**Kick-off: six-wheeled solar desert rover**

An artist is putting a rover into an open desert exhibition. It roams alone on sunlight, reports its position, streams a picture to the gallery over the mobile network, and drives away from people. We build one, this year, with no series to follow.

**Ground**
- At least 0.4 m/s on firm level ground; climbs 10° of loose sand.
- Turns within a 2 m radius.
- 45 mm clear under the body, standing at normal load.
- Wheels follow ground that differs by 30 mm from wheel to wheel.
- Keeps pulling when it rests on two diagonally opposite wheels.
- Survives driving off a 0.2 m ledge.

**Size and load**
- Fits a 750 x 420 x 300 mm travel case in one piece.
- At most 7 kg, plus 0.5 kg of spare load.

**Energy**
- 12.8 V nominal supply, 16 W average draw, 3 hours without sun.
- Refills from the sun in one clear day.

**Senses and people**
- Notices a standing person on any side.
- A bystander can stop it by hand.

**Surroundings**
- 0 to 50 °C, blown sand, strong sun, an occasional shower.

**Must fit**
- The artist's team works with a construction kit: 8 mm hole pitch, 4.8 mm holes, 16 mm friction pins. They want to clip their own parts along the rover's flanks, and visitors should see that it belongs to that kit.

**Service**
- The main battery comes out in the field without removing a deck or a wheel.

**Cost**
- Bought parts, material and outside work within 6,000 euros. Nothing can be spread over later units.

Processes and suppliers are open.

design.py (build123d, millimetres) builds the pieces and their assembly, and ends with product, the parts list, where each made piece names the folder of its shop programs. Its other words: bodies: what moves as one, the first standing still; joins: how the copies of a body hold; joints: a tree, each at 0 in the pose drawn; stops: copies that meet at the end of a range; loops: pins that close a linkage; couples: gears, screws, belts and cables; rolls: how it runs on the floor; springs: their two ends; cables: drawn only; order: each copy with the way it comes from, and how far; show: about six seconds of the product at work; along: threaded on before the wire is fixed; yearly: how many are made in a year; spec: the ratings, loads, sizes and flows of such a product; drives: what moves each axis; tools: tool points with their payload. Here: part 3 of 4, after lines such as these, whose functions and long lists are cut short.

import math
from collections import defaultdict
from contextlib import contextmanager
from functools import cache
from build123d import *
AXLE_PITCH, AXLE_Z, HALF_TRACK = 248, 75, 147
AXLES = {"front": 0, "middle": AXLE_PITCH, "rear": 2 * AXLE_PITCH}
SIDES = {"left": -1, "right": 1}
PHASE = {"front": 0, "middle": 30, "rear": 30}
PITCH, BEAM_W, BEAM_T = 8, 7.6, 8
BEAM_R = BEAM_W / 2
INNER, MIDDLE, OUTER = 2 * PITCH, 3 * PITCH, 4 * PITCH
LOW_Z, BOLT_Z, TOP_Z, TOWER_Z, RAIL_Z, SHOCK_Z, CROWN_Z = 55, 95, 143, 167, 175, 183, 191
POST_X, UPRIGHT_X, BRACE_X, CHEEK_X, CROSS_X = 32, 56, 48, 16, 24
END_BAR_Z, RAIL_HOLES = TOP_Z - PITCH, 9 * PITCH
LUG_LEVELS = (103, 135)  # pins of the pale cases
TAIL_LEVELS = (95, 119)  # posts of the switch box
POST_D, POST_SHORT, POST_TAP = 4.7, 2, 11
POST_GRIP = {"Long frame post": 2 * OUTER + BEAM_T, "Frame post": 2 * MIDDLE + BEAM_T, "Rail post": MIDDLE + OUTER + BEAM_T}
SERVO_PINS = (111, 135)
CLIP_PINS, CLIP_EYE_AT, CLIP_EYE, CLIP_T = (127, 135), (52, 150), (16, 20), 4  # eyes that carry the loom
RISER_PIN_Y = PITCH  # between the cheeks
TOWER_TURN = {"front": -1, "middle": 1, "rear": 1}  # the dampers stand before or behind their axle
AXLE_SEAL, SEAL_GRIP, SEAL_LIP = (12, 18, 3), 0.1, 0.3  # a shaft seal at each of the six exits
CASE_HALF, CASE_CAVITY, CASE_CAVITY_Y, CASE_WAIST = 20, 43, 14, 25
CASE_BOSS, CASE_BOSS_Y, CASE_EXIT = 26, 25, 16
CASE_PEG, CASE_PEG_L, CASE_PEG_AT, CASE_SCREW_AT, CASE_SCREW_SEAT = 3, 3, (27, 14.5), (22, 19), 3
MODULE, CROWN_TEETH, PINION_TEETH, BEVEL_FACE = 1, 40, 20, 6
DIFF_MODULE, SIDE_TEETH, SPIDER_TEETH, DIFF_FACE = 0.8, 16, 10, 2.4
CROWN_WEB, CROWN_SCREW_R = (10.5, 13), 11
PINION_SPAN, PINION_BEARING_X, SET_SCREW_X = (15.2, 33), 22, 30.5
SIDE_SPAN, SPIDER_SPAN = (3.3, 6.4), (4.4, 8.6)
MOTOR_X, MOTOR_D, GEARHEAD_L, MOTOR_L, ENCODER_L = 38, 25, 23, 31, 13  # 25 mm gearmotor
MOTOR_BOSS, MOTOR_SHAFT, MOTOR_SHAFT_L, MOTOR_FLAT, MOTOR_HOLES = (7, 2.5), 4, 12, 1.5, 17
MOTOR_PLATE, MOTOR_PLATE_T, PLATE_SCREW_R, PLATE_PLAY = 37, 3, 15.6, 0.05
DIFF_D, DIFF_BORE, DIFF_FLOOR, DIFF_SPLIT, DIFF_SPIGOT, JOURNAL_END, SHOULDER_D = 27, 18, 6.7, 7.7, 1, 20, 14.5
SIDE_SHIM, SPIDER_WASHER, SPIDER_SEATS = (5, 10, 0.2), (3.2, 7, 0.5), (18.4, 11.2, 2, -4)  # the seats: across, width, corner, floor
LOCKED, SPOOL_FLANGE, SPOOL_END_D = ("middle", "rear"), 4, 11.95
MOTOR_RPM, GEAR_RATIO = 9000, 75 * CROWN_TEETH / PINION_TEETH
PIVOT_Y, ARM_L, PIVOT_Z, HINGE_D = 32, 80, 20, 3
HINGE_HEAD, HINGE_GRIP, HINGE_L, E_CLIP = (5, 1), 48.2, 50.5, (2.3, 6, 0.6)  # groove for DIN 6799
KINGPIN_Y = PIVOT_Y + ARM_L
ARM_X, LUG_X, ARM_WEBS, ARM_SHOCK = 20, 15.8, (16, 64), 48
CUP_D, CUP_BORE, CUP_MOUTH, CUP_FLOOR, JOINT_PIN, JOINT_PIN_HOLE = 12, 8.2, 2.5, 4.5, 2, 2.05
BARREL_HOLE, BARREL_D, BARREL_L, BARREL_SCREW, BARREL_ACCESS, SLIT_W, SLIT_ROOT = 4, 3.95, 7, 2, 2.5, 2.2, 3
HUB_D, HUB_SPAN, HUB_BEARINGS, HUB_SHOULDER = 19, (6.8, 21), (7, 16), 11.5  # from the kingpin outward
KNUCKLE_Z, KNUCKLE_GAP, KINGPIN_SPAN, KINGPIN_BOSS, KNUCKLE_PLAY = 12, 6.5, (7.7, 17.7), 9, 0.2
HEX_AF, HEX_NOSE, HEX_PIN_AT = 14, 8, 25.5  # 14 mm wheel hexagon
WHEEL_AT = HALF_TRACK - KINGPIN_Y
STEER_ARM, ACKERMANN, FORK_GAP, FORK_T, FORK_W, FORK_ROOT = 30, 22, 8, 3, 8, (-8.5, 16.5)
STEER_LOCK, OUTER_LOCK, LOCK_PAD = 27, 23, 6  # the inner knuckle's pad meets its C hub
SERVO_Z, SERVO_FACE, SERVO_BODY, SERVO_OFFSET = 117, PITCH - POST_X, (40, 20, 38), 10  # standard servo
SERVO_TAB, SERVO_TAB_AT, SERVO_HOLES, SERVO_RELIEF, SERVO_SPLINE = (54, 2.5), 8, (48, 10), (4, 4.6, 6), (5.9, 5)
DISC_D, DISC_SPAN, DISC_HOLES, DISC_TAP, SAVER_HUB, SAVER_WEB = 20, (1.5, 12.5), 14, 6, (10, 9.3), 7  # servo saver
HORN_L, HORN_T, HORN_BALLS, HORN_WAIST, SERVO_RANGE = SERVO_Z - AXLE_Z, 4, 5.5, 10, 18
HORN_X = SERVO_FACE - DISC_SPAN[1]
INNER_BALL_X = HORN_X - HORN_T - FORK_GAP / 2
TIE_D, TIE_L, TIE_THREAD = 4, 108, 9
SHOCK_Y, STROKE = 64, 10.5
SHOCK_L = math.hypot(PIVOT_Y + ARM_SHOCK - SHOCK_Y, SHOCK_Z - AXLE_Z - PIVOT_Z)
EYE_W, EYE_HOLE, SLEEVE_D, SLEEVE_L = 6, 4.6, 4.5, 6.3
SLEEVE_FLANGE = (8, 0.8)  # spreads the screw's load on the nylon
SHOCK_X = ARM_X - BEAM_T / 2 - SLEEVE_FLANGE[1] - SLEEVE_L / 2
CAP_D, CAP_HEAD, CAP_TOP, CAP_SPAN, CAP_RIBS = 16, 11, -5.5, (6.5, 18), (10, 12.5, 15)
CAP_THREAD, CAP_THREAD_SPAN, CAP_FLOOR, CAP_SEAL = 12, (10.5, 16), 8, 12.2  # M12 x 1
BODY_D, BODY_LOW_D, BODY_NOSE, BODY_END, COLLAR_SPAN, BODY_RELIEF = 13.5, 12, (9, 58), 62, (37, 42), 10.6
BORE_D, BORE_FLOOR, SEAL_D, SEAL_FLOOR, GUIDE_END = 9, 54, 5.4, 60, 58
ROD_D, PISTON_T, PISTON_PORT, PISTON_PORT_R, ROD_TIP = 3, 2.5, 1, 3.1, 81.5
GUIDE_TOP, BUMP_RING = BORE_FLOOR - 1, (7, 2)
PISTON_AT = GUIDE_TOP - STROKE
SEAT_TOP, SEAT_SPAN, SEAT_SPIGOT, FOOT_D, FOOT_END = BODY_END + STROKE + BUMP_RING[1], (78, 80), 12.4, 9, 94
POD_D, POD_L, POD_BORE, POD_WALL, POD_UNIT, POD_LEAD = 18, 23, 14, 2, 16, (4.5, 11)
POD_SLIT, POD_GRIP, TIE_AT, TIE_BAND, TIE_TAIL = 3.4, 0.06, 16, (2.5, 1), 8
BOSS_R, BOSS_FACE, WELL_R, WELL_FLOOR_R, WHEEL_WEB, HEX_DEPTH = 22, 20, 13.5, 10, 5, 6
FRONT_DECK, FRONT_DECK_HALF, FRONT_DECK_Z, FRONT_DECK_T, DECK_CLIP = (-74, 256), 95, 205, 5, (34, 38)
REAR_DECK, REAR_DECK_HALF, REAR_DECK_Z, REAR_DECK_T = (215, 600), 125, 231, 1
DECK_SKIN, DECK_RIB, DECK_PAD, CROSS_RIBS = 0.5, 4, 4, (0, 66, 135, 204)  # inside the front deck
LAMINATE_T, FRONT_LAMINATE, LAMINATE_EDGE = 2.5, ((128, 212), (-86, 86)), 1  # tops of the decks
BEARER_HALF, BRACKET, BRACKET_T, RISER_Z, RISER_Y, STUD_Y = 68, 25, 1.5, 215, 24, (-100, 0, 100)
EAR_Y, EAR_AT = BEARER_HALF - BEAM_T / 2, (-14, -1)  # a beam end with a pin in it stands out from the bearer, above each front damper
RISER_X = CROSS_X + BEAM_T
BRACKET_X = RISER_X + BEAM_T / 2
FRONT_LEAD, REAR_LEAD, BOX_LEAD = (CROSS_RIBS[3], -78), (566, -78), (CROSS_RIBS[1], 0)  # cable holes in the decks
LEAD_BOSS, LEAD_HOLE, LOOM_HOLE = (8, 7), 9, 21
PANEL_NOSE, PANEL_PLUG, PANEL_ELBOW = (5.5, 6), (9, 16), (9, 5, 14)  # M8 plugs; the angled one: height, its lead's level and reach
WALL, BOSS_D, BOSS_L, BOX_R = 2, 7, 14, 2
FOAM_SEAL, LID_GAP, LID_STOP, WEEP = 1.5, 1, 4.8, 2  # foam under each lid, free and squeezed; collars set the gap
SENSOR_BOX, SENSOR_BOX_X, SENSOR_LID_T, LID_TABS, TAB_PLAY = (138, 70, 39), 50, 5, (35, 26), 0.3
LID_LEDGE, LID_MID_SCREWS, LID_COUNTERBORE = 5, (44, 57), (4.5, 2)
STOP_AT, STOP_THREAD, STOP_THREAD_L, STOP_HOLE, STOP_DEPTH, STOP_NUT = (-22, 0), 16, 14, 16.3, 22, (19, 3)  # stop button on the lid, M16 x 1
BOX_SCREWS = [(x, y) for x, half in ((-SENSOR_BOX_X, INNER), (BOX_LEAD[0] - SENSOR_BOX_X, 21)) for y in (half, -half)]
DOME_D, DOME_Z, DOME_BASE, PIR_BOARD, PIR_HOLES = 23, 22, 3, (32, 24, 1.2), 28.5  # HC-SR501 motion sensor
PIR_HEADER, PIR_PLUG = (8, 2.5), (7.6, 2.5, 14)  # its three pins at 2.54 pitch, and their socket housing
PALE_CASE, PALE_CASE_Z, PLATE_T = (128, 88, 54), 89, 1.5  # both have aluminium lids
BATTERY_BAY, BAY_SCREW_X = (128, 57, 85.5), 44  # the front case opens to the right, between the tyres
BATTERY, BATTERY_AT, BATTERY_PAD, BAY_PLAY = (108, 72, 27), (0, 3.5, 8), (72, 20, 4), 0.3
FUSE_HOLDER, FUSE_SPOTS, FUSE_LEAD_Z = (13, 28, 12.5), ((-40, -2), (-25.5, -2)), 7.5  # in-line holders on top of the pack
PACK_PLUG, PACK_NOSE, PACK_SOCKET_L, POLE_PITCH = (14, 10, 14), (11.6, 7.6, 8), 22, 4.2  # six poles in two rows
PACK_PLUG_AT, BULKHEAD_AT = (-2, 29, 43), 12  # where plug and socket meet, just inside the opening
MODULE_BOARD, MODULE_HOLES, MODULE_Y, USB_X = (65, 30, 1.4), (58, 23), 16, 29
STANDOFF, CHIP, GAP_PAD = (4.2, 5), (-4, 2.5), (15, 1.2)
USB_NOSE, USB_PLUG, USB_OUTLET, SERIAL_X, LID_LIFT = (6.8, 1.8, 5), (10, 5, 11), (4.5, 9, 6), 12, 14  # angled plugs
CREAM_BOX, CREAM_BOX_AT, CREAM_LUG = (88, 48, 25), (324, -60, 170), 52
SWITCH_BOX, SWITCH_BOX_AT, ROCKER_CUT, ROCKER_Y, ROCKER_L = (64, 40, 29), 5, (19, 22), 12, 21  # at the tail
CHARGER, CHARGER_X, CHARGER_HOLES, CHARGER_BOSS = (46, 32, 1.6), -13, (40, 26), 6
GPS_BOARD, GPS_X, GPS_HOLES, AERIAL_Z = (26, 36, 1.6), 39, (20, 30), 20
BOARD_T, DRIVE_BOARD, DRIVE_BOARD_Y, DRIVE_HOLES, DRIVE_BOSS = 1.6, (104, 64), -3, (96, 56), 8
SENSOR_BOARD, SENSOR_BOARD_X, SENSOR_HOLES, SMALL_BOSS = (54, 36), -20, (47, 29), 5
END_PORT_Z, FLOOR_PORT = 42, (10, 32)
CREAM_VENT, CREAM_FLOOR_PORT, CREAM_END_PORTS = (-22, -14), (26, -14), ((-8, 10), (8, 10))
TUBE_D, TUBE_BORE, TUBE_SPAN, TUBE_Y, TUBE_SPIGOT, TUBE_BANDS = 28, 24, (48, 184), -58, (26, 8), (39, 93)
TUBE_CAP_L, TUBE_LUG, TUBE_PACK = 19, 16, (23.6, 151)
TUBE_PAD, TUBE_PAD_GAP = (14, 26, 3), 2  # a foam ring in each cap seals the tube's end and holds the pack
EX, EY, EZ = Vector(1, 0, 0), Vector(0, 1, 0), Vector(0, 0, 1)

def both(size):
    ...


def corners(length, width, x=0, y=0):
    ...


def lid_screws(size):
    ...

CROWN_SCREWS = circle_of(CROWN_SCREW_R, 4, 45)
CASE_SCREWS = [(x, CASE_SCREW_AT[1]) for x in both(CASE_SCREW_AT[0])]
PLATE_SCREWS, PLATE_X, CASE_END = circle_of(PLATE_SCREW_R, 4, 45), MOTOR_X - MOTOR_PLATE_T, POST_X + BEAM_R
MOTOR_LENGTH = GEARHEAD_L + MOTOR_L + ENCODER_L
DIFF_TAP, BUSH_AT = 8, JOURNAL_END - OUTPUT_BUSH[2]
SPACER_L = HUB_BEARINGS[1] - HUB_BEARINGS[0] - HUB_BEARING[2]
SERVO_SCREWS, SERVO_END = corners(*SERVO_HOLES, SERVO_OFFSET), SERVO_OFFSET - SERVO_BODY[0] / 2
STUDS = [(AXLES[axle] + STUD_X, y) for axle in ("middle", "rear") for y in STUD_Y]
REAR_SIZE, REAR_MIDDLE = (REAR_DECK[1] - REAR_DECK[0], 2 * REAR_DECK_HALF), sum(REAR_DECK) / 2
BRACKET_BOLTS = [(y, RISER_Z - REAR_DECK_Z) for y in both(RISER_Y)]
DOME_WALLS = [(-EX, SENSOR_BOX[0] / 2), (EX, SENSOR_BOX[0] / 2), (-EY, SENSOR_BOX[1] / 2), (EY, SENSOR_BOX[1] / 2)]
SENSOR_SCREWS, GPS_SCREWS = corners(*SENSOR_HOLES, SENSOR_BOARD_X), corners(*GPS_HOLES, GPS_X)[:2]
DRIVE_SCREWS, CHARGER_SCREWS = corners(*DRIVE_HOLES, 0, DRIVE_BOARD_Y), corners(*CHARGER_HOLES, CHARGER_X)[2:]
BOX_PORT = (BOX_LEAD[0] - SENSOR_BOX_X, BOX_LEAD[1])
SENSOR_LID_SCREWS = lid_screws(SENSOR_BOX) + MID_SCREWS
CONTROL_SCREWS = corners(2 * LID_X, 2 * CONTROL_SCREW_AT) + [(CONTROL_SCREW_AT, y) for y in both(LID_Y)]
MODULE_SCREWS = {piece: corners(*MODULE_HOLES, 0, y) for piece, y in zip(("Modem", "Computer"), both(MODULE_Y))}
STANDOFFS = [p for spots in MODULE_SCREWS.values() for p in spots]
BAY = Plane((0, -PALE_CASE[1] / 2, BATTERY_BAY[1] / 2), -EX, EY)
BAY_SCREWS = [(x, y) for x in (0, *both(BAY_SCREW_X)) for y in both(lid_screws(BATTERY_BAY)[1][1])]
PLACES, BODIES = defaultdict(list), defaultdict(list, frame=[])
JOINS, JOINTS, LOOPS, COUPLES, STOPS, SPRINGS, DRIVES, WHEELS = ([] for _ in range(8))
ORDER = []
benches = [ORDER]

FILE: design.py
def on(point, z=EZ, x=None):
    return Location(Plane(origin=Vector(point), x_dir=x, z_dir=z))


def copy(piece, place, body="frame"):
    PLACES[piece].append(place)
    name = f"{piece}-{len(PLACES[piece])}"
    BODIES[body].append(name)
    return name


def put(names, way=EZ, travel=40, **more):
    names = [names] if isinstance(names, str) else list(names)
    benches[-1].append({"put": names, **(more or {"from": tuple(way), "travel": travel})})
    return names


def fit(piece, place, way=EZ, travel=40, body="frame", **more):
    return put(copy(piece, place, body), way, travel, **more)[0]


def drive_in(piece, points, way, travel=30, body="frame"):
    """Screws or nuts that face one way."""
    return put([copy(piece, on(p, way), body) for p in points], way, travel)


@contextmanager
def aside(name, way=EZ, travel=80, **more):
    """What is built on the bench, and goes in as one."""
    benches.append([])
    yield
    built = benches.pop()
    benches[-1].append({"group": name, "steps": built})
    put("@" + name, way, travel, **more)


def join(a, b, how="press"):
    JOINS.append([a, b, how])


def joint(name, parent, child, at, axis, span=None, kind="hinge", **more):
    JOINTS.append({"name": name, "type": kind, "on": parent, "moves": child, "at": tuple(at), "axis": tuple(axis), **({"range": span} if span else {}), **more})


def loop(a, b, at, axis, **more):
    LOOPS.append({"between": [a, b], "at": tuple(at), "axis": tuple(axis), **more})


def spot(place, *point):
    return (place * Location(point)).position


def bearing(kind, point, axis, inner_body, outer_body, way):
    return put([copy(f"{kind} bearing inner ring", on(point, axis), inner_body), copy(f"{kind} bearing outer ring", on(point, axis), outer_body)], way, 40)


def hinge_pin(pivot, way, out, arm):
    """Through both legs of a wishbone, with its head on the side given."""
    head = pivot + way * (ARM_X + BEAM_T / 2)
    pin = fit("Hinge pin", on(head, way), way, HINGE_L + 5, arm)
    join(fit("E-clip", on(head - way * HINGE_GRIP, -way, -out), out, 8, arm), pin, "snap")


def pin_way(axle):
    """The direction of an axle's cross pins."""
    return EX.rotate(Axis.Y, PHASE[axle])


def shock_length(degrees):
    a = math.radians(degrees)
    return math.hypot(PIVOT_Y + ARM_SHOCK * math.cos(a) - SHOCK_Y, SHOCK_Z - AXLE_Z - PIVOT_Z - ARM_SHOCK * math.sin(a))


ARM_RANGE = [min((k / 10 for k in range(-200, 200)), key=lambda a: abs(shock_length(a) - SHOCK_L - end) + (abs(shock_length(a) - SHOCK_L) > STROKE)) for end in (STROKE, -STROKE)]
LEVELS = {"upper": PIVOT_Z, "lower": -PIVOT_Z}


def differential(axle, centre, place, carrier):
    """Cup, lid, two outputs with their side gears, and two spiders on a cross pin; packed with lithium grease, which keeps the shims in place."""
    e, gears, opening = pin_way(axle), {}, EY

    def output(side, journal):
        body, way = f"{axle} {side} output", SIDES[side] * EY
        join(fit("Output bush", on(centre + way * BUSH_AT, way), way, 15, carrier), journal)
        fit("Output cup", on(centre, way, e), way, 30, body)
        fit("Side gear shim", on(centre + way * DIFF_FLOOR, -way), -way, 25, carrier)
        gears[side] = fit("Side gear", on(centre, way, e), -way, 25, body)
        drive_in("Output screw, thread lock", [centre + way * SIDE_SPAN[0]], -way, 25, body)
        joint(body, carrier, body, centre, EY)

    cup = fit("Differential cup", place, body=carrier)
    output("left", cup)
    ways = {f"{axle} spider {k}": way for k, way in ((1, e), (2, -e))}
    put([copy("Spider washer", on(centre + way * SPIDER_SEATS[0] / 2, -way), carrier) for way in ways.values()], opening, 20)
    spiders = put([copy("Spider gear", on(centre, way, EY.rotate(Axis((0, 0, 0), way), 180 / SPIDER_TEETH)), body) for body, way in ways.items()], opening, 20)
    join(fit("Spider pin", on(centre - e * 13, e), e, 30, carrier), cup)
    with aside(f"{axle} differential lid", opening, 20):
        lid = fit("Differential lid", place, body=carrier)
        output("right", lid)
    for spider, (body, way) in zip(spiders, ways.items()):
        joint(body, carrier, body, centre + way * sum(SPIDER_SPAN) / 2, way)
        COUPLES.append({"follows": body, "drive": f"{axle} left output", "ratio": SIDE_TEETH / SPIDER_TEETH, "between": [spider, gears["left"]]})
    COUPLES.append({"follows": f"{axle} right output", "drive": f"{axle} spider 1", "ratio": -SPIDER_TEETH / SIDE_TEETH, "between": [gears["right"], spiders[0]]})
    return cup, lid

def axle_unit(axle):
    """Case, gearmotor, bevel pair, differential or spool, and four wishbones. The rear unit is turned about.
    The case takes 5 g of lithium grease, and a film of silicone sealant on its parting face and under the motor plate."""
    turn = -1 if axle == "rear" else 1
    centre, back, crown_way = Vector(AXLES[axle], 0, AXLE_Z), turn * EX, turn * EY
    shaft, rotor, place = f"{axle} axle", f"{axle} motor", on((AXLES[axle], 0, AXLE_Z), turn * EY, pin_way(axle))
    first = fit("Axle case half", on(centre, -EZ, back))
    flat = crown_way.rotate(Axis((0, 0, 0), back), 180 / PINION_TEETH - turn * PHASE[axle] * CROWN_TEETH / PINION_TEETH)
    face = centre + back * MOTOR_X
    with aside(f"{axle} gearmotor", crown_way, 60):
        motor, output = put([copy("Gearmotor", on(face, -back, EZ)), copy("Gearmotor shaft", on(face, -back, flat), rotor)])
        fit("Motor plate", on(face, -back, EZ), -back, 20)
        drive_in("Motor screw, thread lock", [face - back * MOTOR_PLATE_T + EZ * z for z in both(MOTOR_HOLES / 2)], -back)
        with aside(f"{axle} pinion", -back, 30):
            pinion = fit("Pinion", on(centre, back, flat), body=rotor)
            pinion_rings = bearing("Pinion", centre + back * PINION_BEARING_X, back, rotor, "frame", back)
        drive_in("Set screw, thread lock", [centre + back * SET_SCREW_X + flat * (MOTOR_FLAT + 3)], flat, 10, rotor)
    with aside(f"{axle} crown", crown_way, 60):
        journals = [fit("Spool", place, body=shaft)] * 2 if axle in LOCKED else differential(axle, centre, place, shaft)
        crown = fit("Crown wheel", place, crown_way, 30, shaft)
        drive_in("Differential screw, thread lock", [spot(place, x, y, CROWN_WEB[1]) for x, y in CROWN_SCREWS], crown_way, 30, shaft)
        rings = [bearing("Axle", centre + way * CASE_CAVITY_Y, way, shaft, "frame", way) for way in (-crown_way, crown_way)]
    second = fit("Axle case half", on(centre, EZ, back), crown_way, 40)
    for way, up, half in ((crown_way, EZ, second), (-crown_way, -EZ, first)):
        drive_in("Tapping screw", [centre + back * x + way * CASE_SCREW_SEAT + up * z for x, z in CASE_SCREWS], way)
        join(fit("Axle seal", on(centre + way * (CASE_BOSS_Y - AXLE_SEAL[2]), way), way, 20), half)
    drive_in("Tapping screw", [face + Vector(0, y, z) for y, z in PLATE_SCREWS], back, 80)
    join(fit("Motor boot", on(face, -back, EZ), back, 70), motor)
    join(pinion_rings[0], pinion)
    for (inner, outer), journal, half in zip(rings, journals, (first, second)):
        join(inner, journal)
        join(outer, half)
    joint(shaft, "frame", shaft, centre, EY)
    joint(rotor, "frame", rotor, face, back)
    COUPLES.append({"follows": rotor, "drive": shaft, "ratio": -turn * CROWN_TEETH / PINION_TEETH, "between": [pinion, crown]})
    DRIVES.append({"joint": shaft, "by": [motor, output], "rated": 0.7, "peak": 1.6, "speed": 6 * MOTOR_RPM / GEAR_RATIO})
    for side, s in SIDES.items():
        for level, z in LEVELS.items():
            pivot, body = centre + Vector(0, s * PIVOT_Y, z), f"{axle} {side} {level} arm"
            fit("Upper wishbone" if level == "upper" else "Wishbone", on(pivot, s * EZ, EX), s * EY, 30, body)
            hinge_pin(pivot, -back, s * EY, body)
            joint(f"{axle} {side} suspension" if level == "upper" else body, "frame", body, pivot, s * EX, ARM_RANGE, lifted=True, holds_by="load")


def servo_unit():
    face = Vector(SERVO_FACE, 0, SERVO_Z)
    place, mount = on(face, -EX, EZ), fit("Servo mount", on(face, EZ, EX))
    servo, shaft = put([copy("Servo", place), copy("Servo shaft", place, "steering arm")], -EX, 50)
    drive_in("Tapping screw", [face + Vector(SERVO_TAB_AT, y, z) for z, y in SERVO_SCREWS], -EX)
    # The saver gives way only to a knock, as far as the knuckles' stops; it is drawn shut
    put([copy(piece, place, "steering arm") for piece in ("Saver hub", "Saver disc")], -EX, 20)
    drive_in("Steering arm screw, thread lock", [spot(place, 0, 0, SAVER_WEB)], -EX, 20, "steering arm")
    fit("Steering arm", on((HORN_X, 0, SERVO_Z), -EX, -EZ), -EX, 20, "steering arm")
    drive_in("Steering arm screw, thread lock", [(HORN_X - HORN_T, 0, SERVO_Z + z) for z in both(DISC_HOLES / 2)], -EX, 20, "steering arm")
    joint("steering", "frame", "steering arm", face, EX, list(both(SERVO_RANGE)))
    DRIVES.append({"joint": "steering", "by": [servo, shaft], "rated": 1.0, "peak": 2.2, "speed": 300})
    return mount


def lid_on(kind, place, size, way=EZ):
    z = size[2] + LID_GAP
    seal = fit(f"{kind} seal", place * Location((0, 0, size[2])), way)
    lid = fit(f"{kind} lid", place * Location((0, 0, z)), way)
    join(seal, lid, "glue")
    drive_in("Tapping screw", [spot(place, x, y, z + WALL) for x, y in lid_screws(size)], way)
    return lid


def grommets(place, points, way, piece="Grommet"):
    put([copy(piece, on(spot(place, *p), way)) for p in points], way, 10)


def end_grommet(place, way):
    grommets(place, [(way * PALE_CASE[0] / 2, 0, END_PORT_Z)], way * EX, "Loom grommet")


BATTERY_CASE, CONTROL_CASE = (Location((x + AXLE_PITCH / 2, 0, PALE_CASE_Z)) for x in (0, AXLE_PITCH))
CREAM_PLACE, SENSOR_PLACE = Location(CREAM_BOX_AT), Location((SENSOR_BOX_X, 0, FRONT_DECK_Z + FRONT_DECK_T))
DRIVE_PLACE = CONTROL_CASE * Location((0, DRIVE_BOARD_Y, WALL + DRIVE_BOSS))
SENSOR_BOARD_PLACE = SENSOR_PLACE * Location((SENSOR_BOARD_X, 0, WALL + SMALL_BOSS))
STOP_PLACE = SENSOR_PLACE * Location((*STOP_AT, SENSOR_BOX[2] + LID_GAP + SENSOR_LID_T))
COVER_PLACE = BATTERY_CASE * BAY.location * Location((0, 0, BATTERY_BAY[2] + LID_GAP))
PACK_TOP, PACK_PLUG_PLACE = PALE_CASE_Z + BATTERY_AT[2] + BATTERY[2], on(spot(BATTERY_CASE, *PACK_PLUG_AT), EX, EY)
FUSE_PLACES = [BATTERY_CASE * Location((*at, PACK_TOP - PALE_CASE_Z)) for at in FUSE_SPOTS]
CASE_LID_PLACE, MODULE_Z = CONTROL_CASE * Location((0, 0, PALE_CASE[2] + LID_GAP)), PLATE_T - STANDOFF[1] - MODULE_BOARD[2]
TAIL_X = AXLES["rear"] + UPRIGHT_X
SWITCH_PLACE = on((TAIL_X + SWITCH_BOX_AT, 0, sum(TAIL_LEVELS) / 2), EX, EY)
# Computer's front port, its rear port, and the modem's port: the end of the board, the board's side, and the way the lead leaves
USB_PLACES = [on(spot(CASE_LID_PLACE, end * MODULE_BOARD[0] / 2, side * MODULE_Y, MODULE_Z - 2), end * EX, way * EY) for end, side, way in ((-1, 1, 1), (1, 1, -1), (1, -1, 1))]
FRONT_PLUG_PLACE, REAR_PLUG_PLACE = (Location((*at, top - LEAD_BOSS[1])) for at, top in ((FRONT_LEAD, FRONT_DECK_Z + FRONT_DECK_T), (REAR_LEAD, REAR_DECK_Z + REAR_DECK_T)))


def battery_case():
    case = fit("Battery case", BATTERY_CASE)
    end_grommet(BATTERY_CASE, 1)
    join(fit("Pack socket", PACK_PLUG_PLACE, path=[(BULKHEAD_AT - PACK_SOCKET_L - 1, 0, 0), (0, 40, 0)]), case, "snap")
    return case


def control_case():
    case = fit("Control case", CONTROL_CASE)
    grommets(CONTROL_CASE, [(*FLOOR_PORT, 0)], -EZ, "Loom grommet")
    for way in both(1):
        end_grommet(CONTROL_CASE, way)
    fit("Drive board", DRIVE_PLACE, EZ, 60)
    drive_in("Tapping screw", [spot(DRIVE_PLACE, x, y, BOARD_T) for x, y in corners(*DRIVE_HOLES)], EZ, 60)
    return case


def case_lid():
    """Slides out to the right under the rails. Its three leads have service loops, and are plugged while it stands out between the tyres."""
    place, chip = CASE_LID_PLACE, MODULE_Z + MODULE_BOARD[2] + CHIP[1]
    with aside("case lid", path=[(0, 0, LID_LIFT), (0, 100, 0)]):
        lid = fit("Case lid", place)
        for standoff in put([copy("Standoff", on(spot(place, x, y, PLATE_T), -EZ)) for x, y in STANDOFFS], EZ, 10):
            join(standoff, lid)
        join(fit("Heat sink", place * Location((0, 0, PLATE_T))), lid, "glue")
        join(fit("Case seal", place * Location((0, 0, -LID_GAP)), -EZ), lid, "glue")
        for piece, y in zip(MODULE_SCREWS, both(MODULE_Y)):
            join(fit("Gap pad", place * Location((CHIP[0], y, chip)), -EZ), lid, "glue")  # tacky, and squeezed by a sixth
            fit(piece, place * Location((0, y, MODULE_Z)), -EZ)
            drive_in("Module screw, thread lock", [spot(place, *p, MODULE_Z) for p in MODULE_SCREWS[piece]], -EZ)
        for at, board in zip(USB_PLACES, ("Computer-1", "Computer-1", "Modem-1")):
            join(fit("USB plug", at, Plane(at).z_dir, 25), board)
    drive_in("Tapping screw", [spot(place, x, y, PLATE_T) for x, y in CONTROL_SCREWS], EZ, 15)


def battery():
    """Goes in last and comes out first, with its fuses, between the right tyres. One plug at the opening parts it from the loom, and nothing is wired to the cover."""
    place, clear = COVER_PLACE, [(0, 0, 55), (0, 120, 0)]
    with aside("battery", path=[(0, BATTERY[1] + 3, 0), (0, 0, 20), (0, 80, 0)]):
        pack = fit("Battery", BATTERY_CASE * Location(BATTERY_AT))
        for piece, at in zip(("Main fuse holder", "Charge fuse holder"), FUSE_PLACES):
            join(fit(piece, at), pack, "glue")  # foam tape
    join(fit("Pack plug", PACK_PLUG_PLACE, path=[(-PACK_NOSE[2] - 1, 0, 0), (0, 40, 0), *clear]), "Pack socket-1", "snap")
    with aside("battery cover", path=[(0, 35, 0), *clear]):
        cover = fit("Battery cover", place, EY)
        join(fit("Battery seal", place * Location((0, 0, -LID_GAP)), -EY), cover, "glue")
        pad = place * Location((0, BATTERY_AT[2] + (BATTERY[2] - BATTERY_BAY[1]) / 2, -BATTERY_PAD[2]))
        join(fit("Battery pad", pad, -EY), cover, "glue")  # squeezed by a quarter
    drive_in("Tapping screw", [spot(place, x, y, PLATE_T) for x, y in BAY_SCREWS], EY, 15)


def frame_pins(pins, level):
    """Pins at (x, z, the two copies that each holds), all in the plane between two layers."""
    names = [copy("Grey frame pin" if any(n.startswith("Angled") for n in held) else "Frame pin", on((x, level, z), EY, EZ)) for x, z, *held in pins]
    for name, (_, _, *held) in zip(names, pins):
        for other in held:
            join(name, other, "snap")
    return names


def frame():
    """Built lying on its right side, layer on layer, and closed by the posts."""
    flat = lambda x, y, z, way=EX: on((x, y, z), -EY, way)
    first = len(ORDER)
    towers, inside = {}, {}
    for axle, x in AXLES.items():
        with aside(f"{axle} axle unit", -EY, 200):
            axle_unit(axle)
        towers[axle] = fit("Shock tower", on((x, 0, SHOCK_Z), EZ, TOWER_TURN[axle] * EX), -EY, 120)
    with aside("servo unit", path=[(0, -10, 0), (0, 0, 3), (0, -130, 0)]):  # over the upper wishbone
        mount = servo_unit()
    for name, build, ends_at in (("battery case", battery_case, (0, AXLE_PITCH)), ("control case", control_case, (AXLE_PITCH, 2 * AXLE_PITCH))):
        with aside(name, -EY, 140):
            case = build()
        inside.update({ends_at[0] + UPRIGHT_X: case, ends_at[1] - UPRIGHT_X: case})
    core = ORDER[first:]
    del ORDER[first:]
    layers, beams = {}, {}
    for side, s in SIDES.items():
        tops, middle, inner_pins, outer_pins, outer = [], [], [], [], []
        uprights = {}
        for axle, x in AXLES.items():
            top = copy("Top beam", flat(x - UPRIGHT_X, s * INNER, TOP_Z))
            tops.append(top)
            for dx in (*both(UPRIGHT_X), *both(POST_X)):
                beam = uprights[x + dx] = beams[side, x + dx] = copy("Black upright" if x + dx in inside else "Grey upright", flat(x + dx, s * MIDDLE, LOW_Z, EZ))
                middle.append(beam)
                inner_pins.append((x + dx, TOP_Z, beam, top))
                inner_pins += [(x + dx, z, beam, inside[x + dx]) for z in LUG_LEVELS if x + dx in inside]
            for way in both(1):
                beam = copy("Angled beam", on((x + way * BRACE_X, s * MIDDLE, TOP_Z), way * EY, -way * EX))
                middle.append(beam)
                inner_pins += [(x + way * BRACE_X, TOP_Z, beam, top), *((x + way * dx, TOWER_Z, beam, towers[axle]) for dx in (CHEEK_X, PITCH))]
        inner_pins += [(-POST_X, z, uprights[-POST_X], mount) for z in SERVO_PINS]
        for a, b in (("front", "middle"), ("middle", "rear")):
            rail = beams[side, a] = copy("Upper rail", flat(AXLES[a] + PITCH, s * MIDDLE, RAIL_Z))
            middle.append(rail)
            inner_pins += [(AXLES[axle] + way * dx, RAIL_Z, rail, towers[axle]) for axle, way in ((a, 1), (b, -1)) for dx in (PITCH, CHEEK_X)]
            rail = copy("Lower rail", flat(AXLES[a] + POST_X, s * OUTER, LOW_Z))
            outer.append(rail)
            outer_pins += [(x, LOW_Z, rail, uprights[x]) for x in (AXLES[a] + UPRIGHT_X, AXLES[b] - UPRIGHT_X)]
        layers[side] = [outer, frame_pins(outer_pins, s * (OUTER - BEAM_T / 2)), middle, frame_pins(inner_pins, s * (MIDDLE - BEAM_T / 2)), tops]
    for layer in layers["right"]:
        put(layer, -EY, 20)
    ORDER.extend(core)
    for layer in layers["left"][::-1]:
        put(layer, -EY, 110)
    return beams


def tie_rod(side):
    s = SIDES[side]
    inner, outer, body = Vector(INNER_BALL_X, s * HORN_BALLS, AXLE_Z), Vector(-STEER_ARM, s * (KINGPIN_Y + ACKERMANN), AXLE_Z), f"{side} tie rod"
    along = (outer - inner).normalized()
    with aside(body, path=[(-2, 0, 0), tuple(along * 130)]):
        fit("Tie rod", on((inner + outer - along * TIE_L) / 2, along), body=body)
        put([copy("Link socket", on(inner, along.cross(EZ), along), body), copy("Link ball", on(inner, EX), "steering arm")], -along, 20)
        put([copy("Link socket", on(outer, EZ, -along), body), copy("Link ball", on(outer), f"front {side} knuckle")], along, 20)
    drive_in("Ball screw, thread lock", [inner - EX * FORK_GAP / 2], -EX, 20, "steering arm")
    joint(body, "steering arm", body, inner, along, {"tilt": [-20, 20], "lean": [-20, 20], "turn": [-10, 10]}, "ball")
    loop(body, f"front {side} knuckle", outer, EZ, type="ball")


def frame_posts(piece, right, spots):
    """Posts pushed through from the right, where they end in the layer given, and a screw in each end."""
    face = right + BEAM_T / 2
    put([copy(piece, on((x, face - POST_SHORT / 2, z), -EY)) for x, z in spots], EY, POST_GRIP[piece] + 5)
    for y, way in ((face, EY), (face - POST_GRIP[piece], -EY)):
        drive_in("Post screw, thread lock", [(x, y, z) for x, z in spots], way, 15)


def close_frame():
    for x, way in ((-UPRIGHT_X, -EX), (TAIL_X, EX)):
        fit("End frame", on((x, 0, LOW_Z), EZ, EX), way, 20)
    for s in SIDES.values():
        put([copy("Short beam", on((x, s * OUTER, LOW_Z), -EY, EX)) for x in (-UPRIGHT_X, TAIL_X - UPRIGHT_X + POST_X)], -EZ, 20)
    with aside("switch box", EX, 30):
        fit("Switch box", SWITCH_PLACE, EX)
        grommets(SWITCH_PLACE, [(y, 0, 0) for y in both(ROCKER_Y)], -EX)
    posts = [x + dx for x in AXLES.values() for dx in both(POST_X)]
    frame_posts("Long frame post", OUTER, [(x, LOW_Z) for x in (*posts, -UPRIGHT_X, TAIL_X)])
    frame_posts("Frame post", MIDDLE, [*((x, BOLT_Z) for x in posts), (-UPRIGHT_X, END_BAR_Z), *((TAIL_X, z) for z in (END_BAR_Z, *TAIL_LEVELS))])


def switches():
    """At the tail, clear of the wheels: the main switch on the right, the panel switch on the left."""
    lid, top = lid_on("Switch", SWITCH_PLACE, SWITCH_BOX, EX), SWITCH_BOX[2] + LID_GAP + WALL
    for piece, y in zip(("Rocker switch", "Main switch"), both(ROCKER_Y)):
        join(fit(piece, SWITCH_PLACE * Location((y, 0, top)), EX, 25), lid, "snap")


def hub(axle, side):
    """Carrier or knuckle with bearings, stub axle and half shaft; it goes in from outboard, between the wishbones."""
    s, e, name = SIDES[side], pin_way(axle), f"{axle} {side}"
    out, inner, outer = s * EY, Vector(AXLES[axle], s * PIVOT_Y, AXLE_Z), Vector(AXLES[axle], s * KINGPIN_Y, AXLE_Z)
    wheel, shaft, carrier, across_pin = f"{name} wheel", f"{name} half shaft", f"{name} carrier", out.cross(e)
    housing = f"{name} knuckle" if axle == "front" else carrier
    with aside(f"{name} hub", out, 110):
        barrel = fit("Knuckle" if axle == "front" else "Hub carrier", on(outer, s * EZ, EX), body=housing)
        rings = [bearing("Hub", outer + out * HUB_BEARINGS[0], out, wheel, housing, -out)]
        fit("Hub spacer", on(outer + out * (HUB_BEARINGS[1] - SPACER_L), out), out, 20, wheel)
        rings.append(bearing("Hub", outer + out * HUB_BEARINGS[1], out, wheel, housing, out))
        if axle == "front":
            c_hub = fit("C hub", on(outer, s * EZ, EX), -out, 20, carrier)
            for way in (EZ, -EZ):
                fit("Kingpin", on(outer + way * KINGPIN_SPAN[0], way), way, 25, housing)
            joint(f"{side} kingpin", carrier, housing, outer, EZ, sorted((-s * STEER_LOCK, s * OUTER_LOCK)))
            STOPS.append({"joint": f"{side} kingpin", "at": -s * STEER_LOCK, "between": [barrel, c_hub]})
        with aside(shaft, -out, 60):
            fit("Half shaft", on(inner, out, e), body=shaft)
            joints = {f"{name} inner barrel": inner, f"{name} outer barrel": outer}
            put([copy("Joint barrel", on(p, across_pin, e), body) for body, p in joints.items()], across_pin, 10)
            stub = fit("Stub axle", on(outer, out, e), out, 15, wheel)
            put([copy("Joint pin", on(p - e * CUP_D / 2, e), body) for body, p in joints.items()], e, 15)
            put([copy("Joint screw, thread lock", on(p + across_pin * BARREL_L / 2, across_pin), body) for body, p in joints.items()], across_pin, 10)
        hex_hub = fit("Hex hub", on(outer, out, e), out, 30, wheel)
        join(fit("Hex pin", on(outer + out * HEX_PIN_AT - across_pin * HEX_AF / 2, across_pin), across_pin, 16, wheel), hex_hub)
    for inner_race, outer_race in rings:
        join(inner_race, stub)
        join(outer_race, barrel)
    for level, z in LEVELS.items():
        hinge_pin(outer + EZ * z, EX, out, f"{name} {level} arm")
    if axle == "front":
        ball = Vector(-STEER_ARM, s * (KINGPIN_Y + ACKERMANN), AXLE_Z)
        drive_in("Pivot screw", [ball + EZ * (FORK_GAP / 2 + FORK_T)], EZ, 25, housing)
        drive_in("Lock nut", [ball - EZ * (FORK_GAP / 2 + FORK_T)], -EZ, 12, housing)
    joint(carrier, f"{name} upper arm", carrier, outer + EZ * PIVOT_Z, -s * EX, ARM_RANGE)
    loop(carrier, f"{name} lower arm", outer - EZ * PIVOT_Z, EX)
    joint(wheel, housing, wheel, outer + out * WHEEL_AT, EY)
    joint(f"{name} outer pin", wheel, f"{name} outer barrel", outer, e, [-30, 30])
    joint(f"{name} outer barrel", f"{name} outer barrel", shaft, outer, across_pin, [-30, 30])
    joint(f"{name} inner barrel", shaft, f"{name} inner barrel", inner, across_pin, [-14, 14])
    for end in both((CUP_D + CUP_BORE) / 4):  # both ends of the inner pin plunge in the cup's slot
        loop(f"{axle} axle" if axle in LOCKED else f"{name} output", f"{name} inner barrel", inner + e * end, e, type="slot", along=tuple(out))


def damper(axle, side):
    """Filled with silicone oil, rod out, to 3 mm under the body's rim: the air left takes up the rod's volume."""
    s, t, name = SIDES[side], TOWER_TURN[axle], f"{axle} {side}"
    top = Vector(AXLES[axle] + t * SHOCK_X, s * SHOCK_Y, SHOCK_Z)
    foot = Vector(top.X, s * (PIVOT_Y + ARM_SHOCK), AXLE_Z + PIVOT_Z)
    down, case, rod, arm, way = (foot - top).normalized(), f"{name} damper", f"{name} damper rod", f"{name} upper arm", t * EX
    place = on(top, down, EX)
    at = lambda z: place * Location((0, 0, z))
    with aside(case, path=[tuple(way * -6), (0, 0, 14), (0, s * 60, 0)]):
        body = fit("Damper body", place, body=case)
        fit("Rod seal", at((GUIDE_END + SEAL_FLOOR) / 2), -down, 55, case)
        guide = fit("Rod guide", place, -down, 55, case)
        with aside(rod, -down, 80):
            fit("Damper rod", place, body=rod)
            piston = fit("Piston", place, -down, 10, rod)
            fit("Piston nut, thread lock", on(spot(place, 0, 0, PISTON_AT - PISTON_T), -down), -down, 10, rod)
        fit("Cap seal", at((CAP_THREAD_SPAN[1] + CAP_SPAN[1]) / 2), -down, 12, case)
        fit("Damper cap", place, -down, 15, case)
        fit("Spring collar", place, down, 50, case)
        spring = fit("Front spring" if axle == "front" else "Spring", at(COLLAR_SPAN[1]), down, 50, case)
        bump = fit("Bump ring", at(SEAT_TOP - BUMP_RING[1]), down, 15, rod)
        fit("Damper foot", place, down, 15, rod)
        put([copy("Pivot sleeve", on(p - way * SLEEVE_L / 2, way), holder) for p, holder in ((top, "frame"), (foot, arm))], way, 10)
    join(guide, body, "glue")  # retaining compound
    face = Vector(AXLES[axle] + t * (CROSS_X + BEAM_T / 2), top.Y, top.Z)
    if axle == "front":
        pod = fit("Pod", on(face, way, EY), way, 20)
    drive_in("Tower screw, thread lock", [face + way * POD_WALL * (axle == "front")], way, 50)
    fit("Barrel nut", on(top - way * SLEEVE_L / 2, -way), -way, 14)
    if axle == "front":
        join(fit("Camera" if s > 0 else "Range sensor", on(face + way * (POD_L - POD_UNIT - 1), way), way, 25), pod, "press")  # the tie closes the slit on it
        join(fit("Cable tie", on(face + way * TIE_AT, way, -EY), in_place="tied"), pod, "tie")
    drive_in("Pivot screw", [foot + way * (SLEEVE_L / 2 + SLEEVE_FLANGE[1] + BEAM_T)], way, 22, arm)
    drive_in("Lock nut", [foot - way * SLEEVE_L / 2], -way, 8, arm)
    joint(f"{name} damper foot", arm, rod, foot, -s * EX, [ARM_RANGE[0] - 1, ARM_RANGE[1] + 1])
    joint(f"{name} stroke", rod, case, top + down * GUIDE_TOP, -down, list(both(STROKE)), "slide")
    loop(case, "frame", top, EX)
    for pair, stroke, swing in zip(([piston, guide], [bump, body]), (STROKE, -STROKE), ARM_RANGE):
        STOPS.extend([{"joint": f"{name} stroke", "at": stroke, "between": pair}, {"joint": f"{name} suspension", "at": swing, "between": pair}])
    SPRINGS.append({"copy": spring, "from": [case, tuple(top + down * COLLAR_SPAN[1])], "to": [rod, tuple(top + down * SEAT_SPAN[0])]})


def loom_clips(beams):
    for side, posts in (("left", (AXLE_PITCH - POST_X, AXLE_PITCH + POST_X)), ("right", (POST_X,))):
        s = SIDES[side]
        clips = {x: copy("Loom clip", on((x, s * OUTER, CLIP_PINS[0]), EZ, s * EX)) for x in posts}
        put(frame_pins([(x, z, clip, beams[side, x]) for x, clip in clips.items() for z in CLIP_PINS], s * (OUTER - BEAM_T / 2)), s * EY, 20)
        put(clips.values(), s * EY, 20)


def side_units(beams):
    """The silver tube and the cream box, on the left upper rails. The tube lies trapped between its caps."""
    level, (front, rear) = -MIDDLE - BEAM_T / 2, TUBE_SPAN
    first = len(ORDER)
    with aside("silver tube", -EY, 60):
        fit("Silver tube", on((front, TUBE_Y, RAIL_Z), EX))
        fit("Reserve pack", on(((front + rear - TUBE_PACK[1]) / 2, TUBE_Y, RAIL_Z), EX), EX, 160)
        caps = []
        for piece, x, way in (("Front tube cap", front, -EX), ("Rear tube cap", rear, EX)):
            place = on((x, TUBE_Y, RAIL_Z), way, -way.X * EZ)
            with aside(piece.lower(), way, 15):
                caps.append(fit(piece, place))
                if piece == "Rear tube cap":
                    grommets(place, [(0, 0, TUBE_CAP_L)], way)
                join(fit("Tube pad", place * Location((0, 0, TUBE_SPIGOT[1] + TUBE_PAD_GAP - TUBE_PAD[2])), -way, 15), caps[-1], "glue")
    with aside("cream box", path=[(0, -10, 0), (10, 0, 0), (0, -60, 0)]):
        box, z = fit("Cream box", CREAM_PLACE), WALL + CHARGER_BOSS
        grommets(CREAM_PLACE, [(*CREAM_FLOOR_PORT, 0)], -EZ)
        grommets(CREAM_PLACE, [(*CREAM_VENT, 0)], -EZ, "Vent plug")
        fit("Charge controller", CREAM_PLACE * Location((CHARGER_X, 0, z)))
        drive_in("Board screw", [spot(CREAM_PLACE, x, y, z + CHARGER[2]) for x, y in CHARGER_SCREWS], EZ)
        grommets(CREAM_PLACE, [(CREAM_BOX[0] / 2, *p) for p in CREAM_END_PORTS], EX)
    pins = [(x + way * (TUBE_LUG - PITCH), RAIL_Z, cap, beams["left", "front"]) for cap, x, way in zip(caps, TUBE_SPAN, both(1))]
    put(frame_pins([*pins, (CREAM_BOX_AT[0] - CREAM_LUG, RAIL_Z, box, beams["left", "middle"])], level), -EY, 20)
    ORDER.insert(first, ORDER.pop())
    posts = [*(x + way * (TUBE_LUG + PITCH) for x, way in zip(TUBE_SPAN, both(1))), CREAM_BOX_AT[0] + CREAM_LUG]
    put([copy("Rail spacer", on((x, 0, RAIL_Z), EY)) for x in posts], EZ, 30)
    frame_posts("Rail post", MIDDLE, [(x, RAIL_Z) for x in posts])
    lid_on("Cream", CREAM_PLACE, CREAM_BOX)  # once its leads are in their terminals; those for the panels end in plugs


def pir_face(way, half):
    return spot(SENSOR_PLACE, 0, 0, DOME_Z) + way * (half - WALL - DOME_BASE)


def pir_header(way, half):
    return pir_face(way, half) - way * (PIR_BOARD[2] + PIR_HEADER[1]) + EZ * (PIR_BOARD[1] - PIR_PLUG[1]) / 2


def panel_plug(piece, place, laminate_copy):
    """Pushed up into the laminate's socket once its deck is on."""
    join(fit(piece, place, path=[(0, 0, -PANEL_NOSE[1] - 1), (0, -60, 0)]), laminate_copy)

def front_deck():
    top, place, boards = FRONT_DECK_Z + FRONT_DECK_T, SENSOR_PLACE, []
    with aside("front bearer", EZ, 40):
        bearer = fit("Deck bearer", Location((0, 0, CROWN_Z + BEAM_R)))
        for s in SIDES.values():
            at = (EAR_AT[0], s * (EAR_Y - BEAM_T / 2), CROWN_Z + BEAM_R + EAR_AT[1])
            join(fit("Grey frame pin", on(at, EY, EZ), -s * EY, 10), bearer, "snap")
    fit("Deck bearer", Location((AXLE_PITCH, 0, CROWN_Z + BEAM_R)))
    with aside("front deck"):
        box = fit("Sensor box", place)
        grommets(place, [(*BOX_PORT, 0)], -EZ, "Loom grommet")
        with aside("deck sandwich", -EZ, 40):
            layers = (("Front deck", FRONT_DECK_Z), ("Deck core", FRONT_DECK_Z + DECK_SKIN), ("Front deck", top - DECK_SKIN))
            under, core, deck = (fit(piece, Location((0, 0, z))) for piece, z in layers)
        for skin in (under, deck):
            join(skin, core, "glue")
        drive_in("Box screw", [spot(place, x, y, -FRONT_DECK_T) for x, y in BOX_SCREWS[2:]], -EZ, 20)
        drive_in("Lock nut", [spot(place, x, y, WALL) for x, y in BOX_SCREWS[2:]], EZ, 50)
        join(fit("Front laminate", Location((sum(FRONT_LAMINATE[0]) / 2, 0, top))), deck, "glue")
    drive_in("Deck screw", [*((AXLE_PITCH, y, top) for y in both(INNER)), *(spot(place, x, y, WALL) for x, y in BOX_SCREWS[:2])], EZ, 60)
    panel_plug("Angled panel plug", FRONT_PLUG_PLACE, "Front laminate-1")
    join(fit("Aerial", on(spot(place, GPS_X, SENSOR_BOX[1] / 2 - WALL, AERIAL_Z), -EY, EX), path=[(0, -10, 0), (0, 0, 40)]), box, "glue")
    for way, half in DOME_WALLS:
        face, beside = pir_face(way, half), EZ.cross(way)
        board, _ = put([copy(piece, on(face, way, beside)) for piece in ("Motion sensor board", "Motion sensor dome")], path=[tuple(way * -19), (0, 0, 40)])
        join(board, box, "glue")  # sealed to its frame with silicone
        boards.append(board)
        drive_in("Sensor screw", [face + way * (DOME_BASE + WALL) + beside * u for u in both(PIR_HOLES / 2)], way, 12)
        drive_in("Sensor nut, thread lock", [face - way * PIR_BOARD[2] + beside * u for u in both(PIR_HOLES / 2)], -way, 8)
    fit("Sensor board", SENSOR_BOARD_PLACE)
    fit("GPS receiver", place * Location((GPS_X, 0, WALL + SMALL_BOSS)))
    drive_in("Board screw", [spot(place, x, y, WALL + SMALL_BOSS + BOARD_T) for x, y in SENSOR_SCREWS + GPS_SCREWS], EZ, 40)
    for (way, half), board in zip(DOME_WALLS, boards):
        join(fit("Sensor plug", on(pir_header(way, half), -way, EZ.cross(way)), -way, 7), board)
    join(fit("Lid gasket", place * Location((0, 0, SENSOR_BOX[2]))), box, "glue")
    lid_z = SENSOR_BOX[2] + LID_GAP
    with aside("sensor lid", EZ, 40):
        fit("Sensor lid", place * Location((0, 0, lid_z)))
        button = fit("Stop button", STOP_PLACE)
        join(fit("Stop button nut", on(spot(STOP_PLACE, 0, 0, -SENSOR_LID_T), -EZ), -EZ, 25), button, "glue")  # silicone; thread lock would craze the acrylic
    drive_in("Lid screw", [spot(place, x, y, lid_z + SENSOR_LID_T - LID_COUNTERBORE[1]) for x, y in SENSOR_LID_SCREWS], EZ)


def risers():
    for tower, x in (("Shock tower-2", AXLES["middle"]), ("Shock tower-3", AXLES["rear"])):
        pins = put([copy("Frame pin", on((x + CROSS_X + BEAM_T / 2, y, SHOCK_Z), EX, EZ)) for y in both(RISER_PIN_Y)], EX, 10)
        riser = fit("Deck riser", Location((x + RISER_X, 0, SHOCK_Z)), EX, 12)
        for pin in pins:
            join(pin, tower, "snap")
            join(pin, riser, "snap")
        drive_in("Riser bolt", [(x + BRACKET_X, y, CROWN_Z) for y in both(RISER_Y)], EX)
        put([copy("Riser nut", on((x + CROSS_X - BEAM_T / 2, y, CROWN_Z), -EX, EZ)) for y in both(RISER_Y)], -EX, 12)
        fit("Deck bracket", Location((x + BRACKET_X, 0, REAR_DECK_Z)))
        drive_in("Bracket bolt", [(x + BRACKET_X + BRACKET_T, y, RISER_Z) for y, _ in BRACKET_BOLTS], EX, 20)
        drive_in("Flange nut", [(x + RISER_X - BEAM_T / 2, y, RISER_Z) for y, _ in BRACKET_BOLTS], -EX, 10)


def rear_deck():
    top = REAR_DECK_Z + REAR_DECK_T
    with aside("rear deck"):
        deck = fit("Rear deck", Location((0, 0, REAR_DECK_Z)))
        for stud in put([copy("Deck stud", on((x, y, top), -EZ)) for x, y in STUDS], EZ, 15):
            join(stud, deck)
        join(fit("Rear laminate", Location((REAR_MIDDLE, 0, top))), deck, "glue")
    drive_in("Lock nut", [(x, y, REAR_DECK_Z - BRACKET_T) for x, y in STUDS], -EZ, 10)
    panel_plug("Panel plug", REAR_PLUG_PLACE, "Rear laminate-1")


def wheel(axle, side):
    body, out = f"{axle} {side} wheel", SIDES[side] * EY
    place = on((AXLES[axle], SIDES[side] * HALF_TRACK, AXLE_Z), out, pin_way(axle))
    with aside(body, out, 80):
        tyre, _ = put([copy(piece, place, body) for piece in ("Tyre", "Foam insert")])
        join(tyre, fit("Wheel", place, out, 80, body), "glue")
    drive_in("Wheel nut", [spot(place, 0, 0, WHEEL_WEB)], out, 40, body)
    WHEELS.append([body, tyre])


CORNERS = [(axle, side) for axle in AXLES for side in SIDES]
BEAMS = frame()
for side in SIDES:
    tie_rod(side)
close_frame()
for corner in CORNERS:
    hub(*corner)
    damper(*corner)
loom_clips(BEAMS)
case_lid()  # the loom is laid before this step, while every box is open; each lid goes on when its leads are connected
side_units(BEAMS)
switches()
risers()
front_deck()
rear_deck()
for corner in CORNERS:
    wheel(*corner)
battery()

# ---------------------------------------------------------------- cables
# Sockets of the two boards: middle of the pin row, in the board's coordinates
DRIVE_SOCKETS = {"supply": (-45, 12), "front": (-26, 26), "middle": (-2, 26), "rear": (22, 26),
                 "servo": (-36, -27), "sensors": (-21, -27), "range": (-4, -27), "computer": (11, -27), "reserve": (25.5, -27), "switch": (38, -27)}
SENSOR_SOCKETS = {"bus": (21, 0), "front": (-21, 0), "left": (-10, -13), "right": (-10, 13), "rear": (8, 13), "gps": (8, -13), "stop": (-21, 8)}
LOOM_Z, ABOVE_CASES, LANE_R = PALE_CASE_Z + END_PORT_Z, PALE_CASE_Z + BATTERY_BAY[1] + 5, 4.6
CABLES = []  # each bundle is tied inside its grommet, and the port stopped with silicone; neither is drawn


def rounded(points, radius, side):
    """Points and headings of a core that lies to one side of straight runs with rounded corners."""
    runs = [(b - a).normalized() for a, b in zip(points, points[1:])]
    way = [(points[0] + side, runs[0])]
    for corner, before, after in zip(points[1:], runs, runs[1:]):
        angle = before.get_angle(after)
        reach = radius * math.tan(math.radians(angle) / 2)
        way.append((corner - before * reach + side, before))
        side = side.rotate(Axis((0, 0, 0), before.cross(after)), angle)
        way.append((corner + after * reach + side, after))
    return [*way, (points[-1] + side, runs[-1])]


def cable(d, colours, *points, tails=()):
    """A core of each colour in a bundle d across; straight runs between the corners given, rounded to 3.3 d.
    With tails, the cores part at the last point, and each goes on by its own corners to its terminal."""
    points, colours = [Vector(p) for p in points], colours.split()
    core, first = round(d / (1, 2, 2.16)[len(colours) - 1], 1), (points[1] - points[0]).normalized()
    for k, colour in enumerate(colours):
        way = rounded(points, 3.3 * d, Plane(points[0], z_dir=first).x_dir.rotate(Axis((0, 0, 0), first), 360 * k / len(colours)) * (d - core) / 2)
        for tail in tails[k:k + 1]:
            end, run = way[-1]
            way += rounded([end, end + run * 3 * core, *map(Vector, tail)], 3.3 * core, Vector())[1:]
        CABLES.append({"d": core, "finish": f"{colour} rubber", "through": [["frame", tuple(p), tuple(run)] for p, run in way]})


def lane(degrees, *xs):
    """A cable's place in the pale cases' end ports, round the main lead."""
    return [(x, LANE_R * math.cos(math.radians(degrees)), LOOM_Z + LANE_R * math.sin(math.radians(degrees))) for x in xs]


def plugged(board, socket, height, dx=0):
    """Down from a height into an upright socket."""
    pins = spot(board, socket[0] + dx, socket[1], BOARD_T)
    return (pins.X, pins.Y, height), pins


def driven(socket, height, dx=0):
    return plugged(DRIVE_PLACE, DRIVE_SOCKETS[socket], height, dx)


def sensed(socket, height):
    return plugged(SENSOR_BOARD_PLACE, SENSOR_SOCKETS[socket], height)


def pole(column, row, at, x=None, y=None, z=None):
    """A pole of the pack's plug (at < 0) or socket (at > 0), or a point in line with it."""
    p = spot(PACK_PLUG_PLACE, column * POLE_PITCH, row * POLE_PITCH / 2, PACK_SOCKET_L if at > 0 else -PACK_PLUG[2])
    return x or p.X, y or p.Y, z or p.Z


def to_rocker(side, half, tab):
    return spot(SWITCH_PLACE, SIDES[side] * ROCKER_Y + half * 5, tab * 3.5, SWITCH_BOX[2] + LID_GAP + WALL - ROCKER_L)


def tail_port(side, dy=0, dz=0):
    """Straight through a grommet of the switch box."""
    return [spot(SWITCH_PLACE, SIDES[side] * ROCKER_Y + dy, dz, depth) for depth in (-28, WALL + 3.5)]


def under_module(y, x):
    """The middle of a socket under the computer (+) or the modem (-)."""
    return spot(CASE_LID_PLACE, x, y * MODULE_Y, MODULE_Z - 2)


def from_usb(k):
    return spot(USB_PLACES[k], USB_OUTLET[1], 0, USB_OUTLET[2])


def wire_pack():
    """The pack's own leads: both positive ones pass their fuse before they reach the plug."""
    for place, d, row in zip(FUSE_PLACES, (2.2, 1.3), both(1)):
        inlet, outlet = (spot(place, 0, y, FUSE_LEAD_Z) for y in both(FUSE_HOLDER[1] / 2))
        cable(d, "red", (inlet.X, -26, PACK_TOP), (inlet.X, -26, inlet.Z), inlet)
        cable(d, "red", outlet, pole(-1, row, -1, outlet.X), pole(-1, row, -1))
    for d, colour, column, row, x in ((2.2, "black", 1, 1, 95), (1.3, "white", 0, 1, 98), (1.2, "white", 0.5, -1, 102.5)):
        cable(d, colour, pole(column, row, -1, x, z=PACK_TOP), pole(column, row, -1, x), pole(column, row, -1))


def wire_power():
    motor_end = MOTOR_X + MOTOR_LENGTH
    cable(2.2, "red", pole(-1, -1, 1), pole(-1, -1, 1, 152), (160, 0, LOOM_Z), (460, 0, LOOM_Z), *tail_port("right", 1, 1.2), to_rocker("right", 1, 1))
    cable(2.2, "red", to_rocker("right", 1, -1), *tail_port("right", 1, -1.2)[::-1], *lane(270, 460, 345), *driven("supply", LOOM_Z - LANE_R, 2))
    cable(2.2, "black", pole(1, 1, 1), pole(1, 1, 1, 166), *lane(270, 175, 314), *driven("supply", LOOM_Z - LANE_R, -2))
    cable(1.8, "red red", *driven("switch", 129)[::-1], *lane(135, 424, 460), *tail_port("right", -1.6), tails=[[to_rocker("right", -1, tab)] for tab in both(1)])
    cable(2.6, "red black grey", (motor_end, 0, AXLE_Z), (180, 8, AXLE_Z), (203, 8, AXLE_Z), (203, 8, LOOM_Z), (255, 8, LOOM_Z), *lane(0, 285, 326), *driven("front", LOOM_Z))
    x, y, _ = spot(CONTROL_CASE, *FLOOR_PORT, 0)
    for axle, start, bend, port, height in (("middle", AXLES["middle"] + motor_end, 364, (x + 2, y + 3.5), 122), ("rear", AXLES["rear"] - motor_end, 376, (x - 3, y + 1), 118.5)):
        cable(2.6, "red black grey", (start, 0, AXLE_Z), (bend, 0, AXLE_Z - (axle == "rear")), (*port, AXLE_Z - 3 * (axle == "rear")), (*port, height), *driven(axle, height))
    relief = (SERVO_FACE + SERVO_BODY[2] - 2, 0, SERVO_Z + SERVO_END - SERVO_RELIEF[0] / 2)
    cable(2.4, "red black white", relief, (28, 0, relief[2]), (28, -8, ABOVE_CASES), (200, -8, ABOVE_CASES), *lane(225, 270, 322), *driven("servo", 127.7))


def wire_charging():
    pack, terminal = (sum(TUBE_SPAN) + TUBE_PACK[1]) / 2, CREAM_BOX_AT[0] + CHARGER_X + 21
    cable(2.6, "black black", spot(REAR_PLUG_PLACE, 0, 0, -PANEL_PLUG[1]), (*REAR_LEAD, 199), (490, -104, 196), (460, -102, 181), (420, -96, 181), (392, -68, 178.6), (355, -68, 178.6), (terminal, -62, 182))
    elbow = spot(FRONT_PLUG_PLACE, PANEL_ELBOW[2], 0, -PANEL_ELBOW[1])
    cable(2.2, "black black", elbow, (262, elbow.Y, elbow.Z), (276, -72, 204), (384, -72, 204), (384, -68, 181.3), (355, -68, 181.3),
          (terminal, -62, 185))
    # The panel switch's loop leaves the cream box with a hank of slack, so that the box comes off without it.
    hank = [(396, -52, 181.3), (396, -60, 164), (378, -66, 164), (378, -60, 188), (402, -58, 188), (402, -58, 160), (420, -47, 153)]
    cable(2.2, "red red", (terminal, -57, 184), (355, -52, 181.3), *hank, (456, -47, 147), (456, -ROCKER_Y, 118), *tail_port("left"), tails=[[to_rocker("left", 1, tab)] for tab in both(1)])
    cable(2.6, "white white", (terminal, -54, 181.5), (355, -52, 178.6), (386, -52, 178.6), (398, -74, 186), (410, -74, 168), (385, -47, 154), (300, -47, 153), (236, -46, 152), (236, -34, 134.5),
          *lane(150, 236, 179), (166, -4, 134.6), pole(-0.5, 1, 1, 156), pole(-0.5, 1, 1))
    cable(1.2, "white", (terminal, -66, 181.5), (350, -74, 181.5), (350, -74, 158), (310, -50, 145.5), (232, -47, 148), (232, -34, 129), *lane(205, 232, 179), (168, -4.2, 127.5),
          pole(0.5, -1, 1, 160, z=127.5), pole(0.5, -1, 1))
    for colours, x, y, z, angle, dx in (("red black", 447, -59.2, 149, 180, -2), ("white white", 452, -56.6, 152, 225, 2)):
        height = lane(angle, 0)[0][2]
        cable(2.2, colours, (pack, y, RAIL_Z), (215, y, RAIL_Z), (202, y, z), (250, y + 5, z), (410, y + 5, z), (x, -50, height), *lane(angle, x, 418), *driven("reserve", height, dx))


def wire_signals():
    pod, (x, y), socket_z = -CROSS_X - BEAM_T / 2 - POD_LEAD[1], BOX_LEAD, under_module(1, 0).Z
    # Service loops under the control case's lid. Inside the case the camera's lead is 230 mm long, the computer's 205 and the aerial's 175;
    # with the lid slid out they need 125, 165 and 95.
    camera, header = from_usb(0), under_module(1, SERIAL_X - 2)
    cable(3, "black", (pod, SHOCK_Y + POD_BORE / 2, SHOCK_Z), (pod, 90, SHOCK_Z), (pod, 90, 162), (pod, 50, 162), (10, 50, 150), (46, 50, 153), (62, 6, 153), (205, 6, 153), *lane(45, 285, 345),
          (375, 9, 129), (424, 9, 127), (424, 33, 127), (374, 33, 127), (352, 37, socket_z), (camera.X, 37, socket_z), camera)
    up = driven("computer", 122)
    cable(2.4, "black", *up[::-1], (up[0][0], 13, 122), (418, 13, 125), (418, 29, 126), (352, 29, 128), (352, 12, 133), (368, header.Y, socket_z), header)
    cable(1.8, "black", (pod, POD_BORE / 2 - SHOCK_Y, SHOCK_Z), (pod, -38, SHOCK_Z), (pod, -34, 156), (58, -30, 154), (100, -1.5, 154), (205, -1.5, 154), *lane(135, 285, 350), *driven("range", 134))
    cable(2, "black", from_usb(1), from_usb(2))
    cable(2.1, "red black white", *sensed("bus", 234)[::-1], (x, y - 2, 234), (x, y - 4.6, ABOVE_CASES), (205, -4.6, ABOVE_CASES), *lane(180, 285, 336), *driven("sensors", LOOM_Z))
    aerial = spot(SENSOR_PLACE, GPS_X - 14, SENSOR_BOX[1] / 2 - WALL - 0.8, AERIAL_Z)
    cable(1.2, "black", aerial, (aerial.X, 20, aerial.Z), (x, y + 2, aerial.Z), (x, y + 1.5, ABOVE_CASES), (205, 1.5, ABOVE_CASES), *lane(90, 285, 392),
          (392, -10, socket_z), (357, -10, socket_z), (351, -24.5, socket_z - 0.5), (330, -24.5, socket_z - 0.5), (330, -MODULE_Y, socket_z), under_module(-1, -MODULE_BOARD[0] / 2))
    for socket, (way, half) in zip(("front", "rear", "left", "right"), DOME_WALLS):
        plug = pir_header(way, half) - way * PIR_PLUG[2]
        lead = {"front": [], "rear": [plug - way * 6, plug - way * 30 - EZ * 4]}.get(socket, [plug - way * 8])
        cable(1.4, "white", plug, *lead, *sensed(socket, (plug, *lead)[-1].Z))
    gps = spot(SENSOR_PLACE, GPS_X, 15, WALL + SMALL_BOSS + GPS_BOARD[2] + 4)
    cable(1.6, "red", gps, (gps.X, gps.Y, 238), (gps.X - 14, -13, 238), *sensed("gps", 238))
    # The stop button's lead has a loop, so that the lid can be lifted before it is unplugged.
    x, y, z = spot(STOP_PLACE, 0, 0, -STOP_DEPTH)
    cable(1.6, "red red", (x, y, z), (x, y, 225), (x, 19, 225), (x, 19, 237), (x - 20, 19, 237), *sensed("stop", 226))
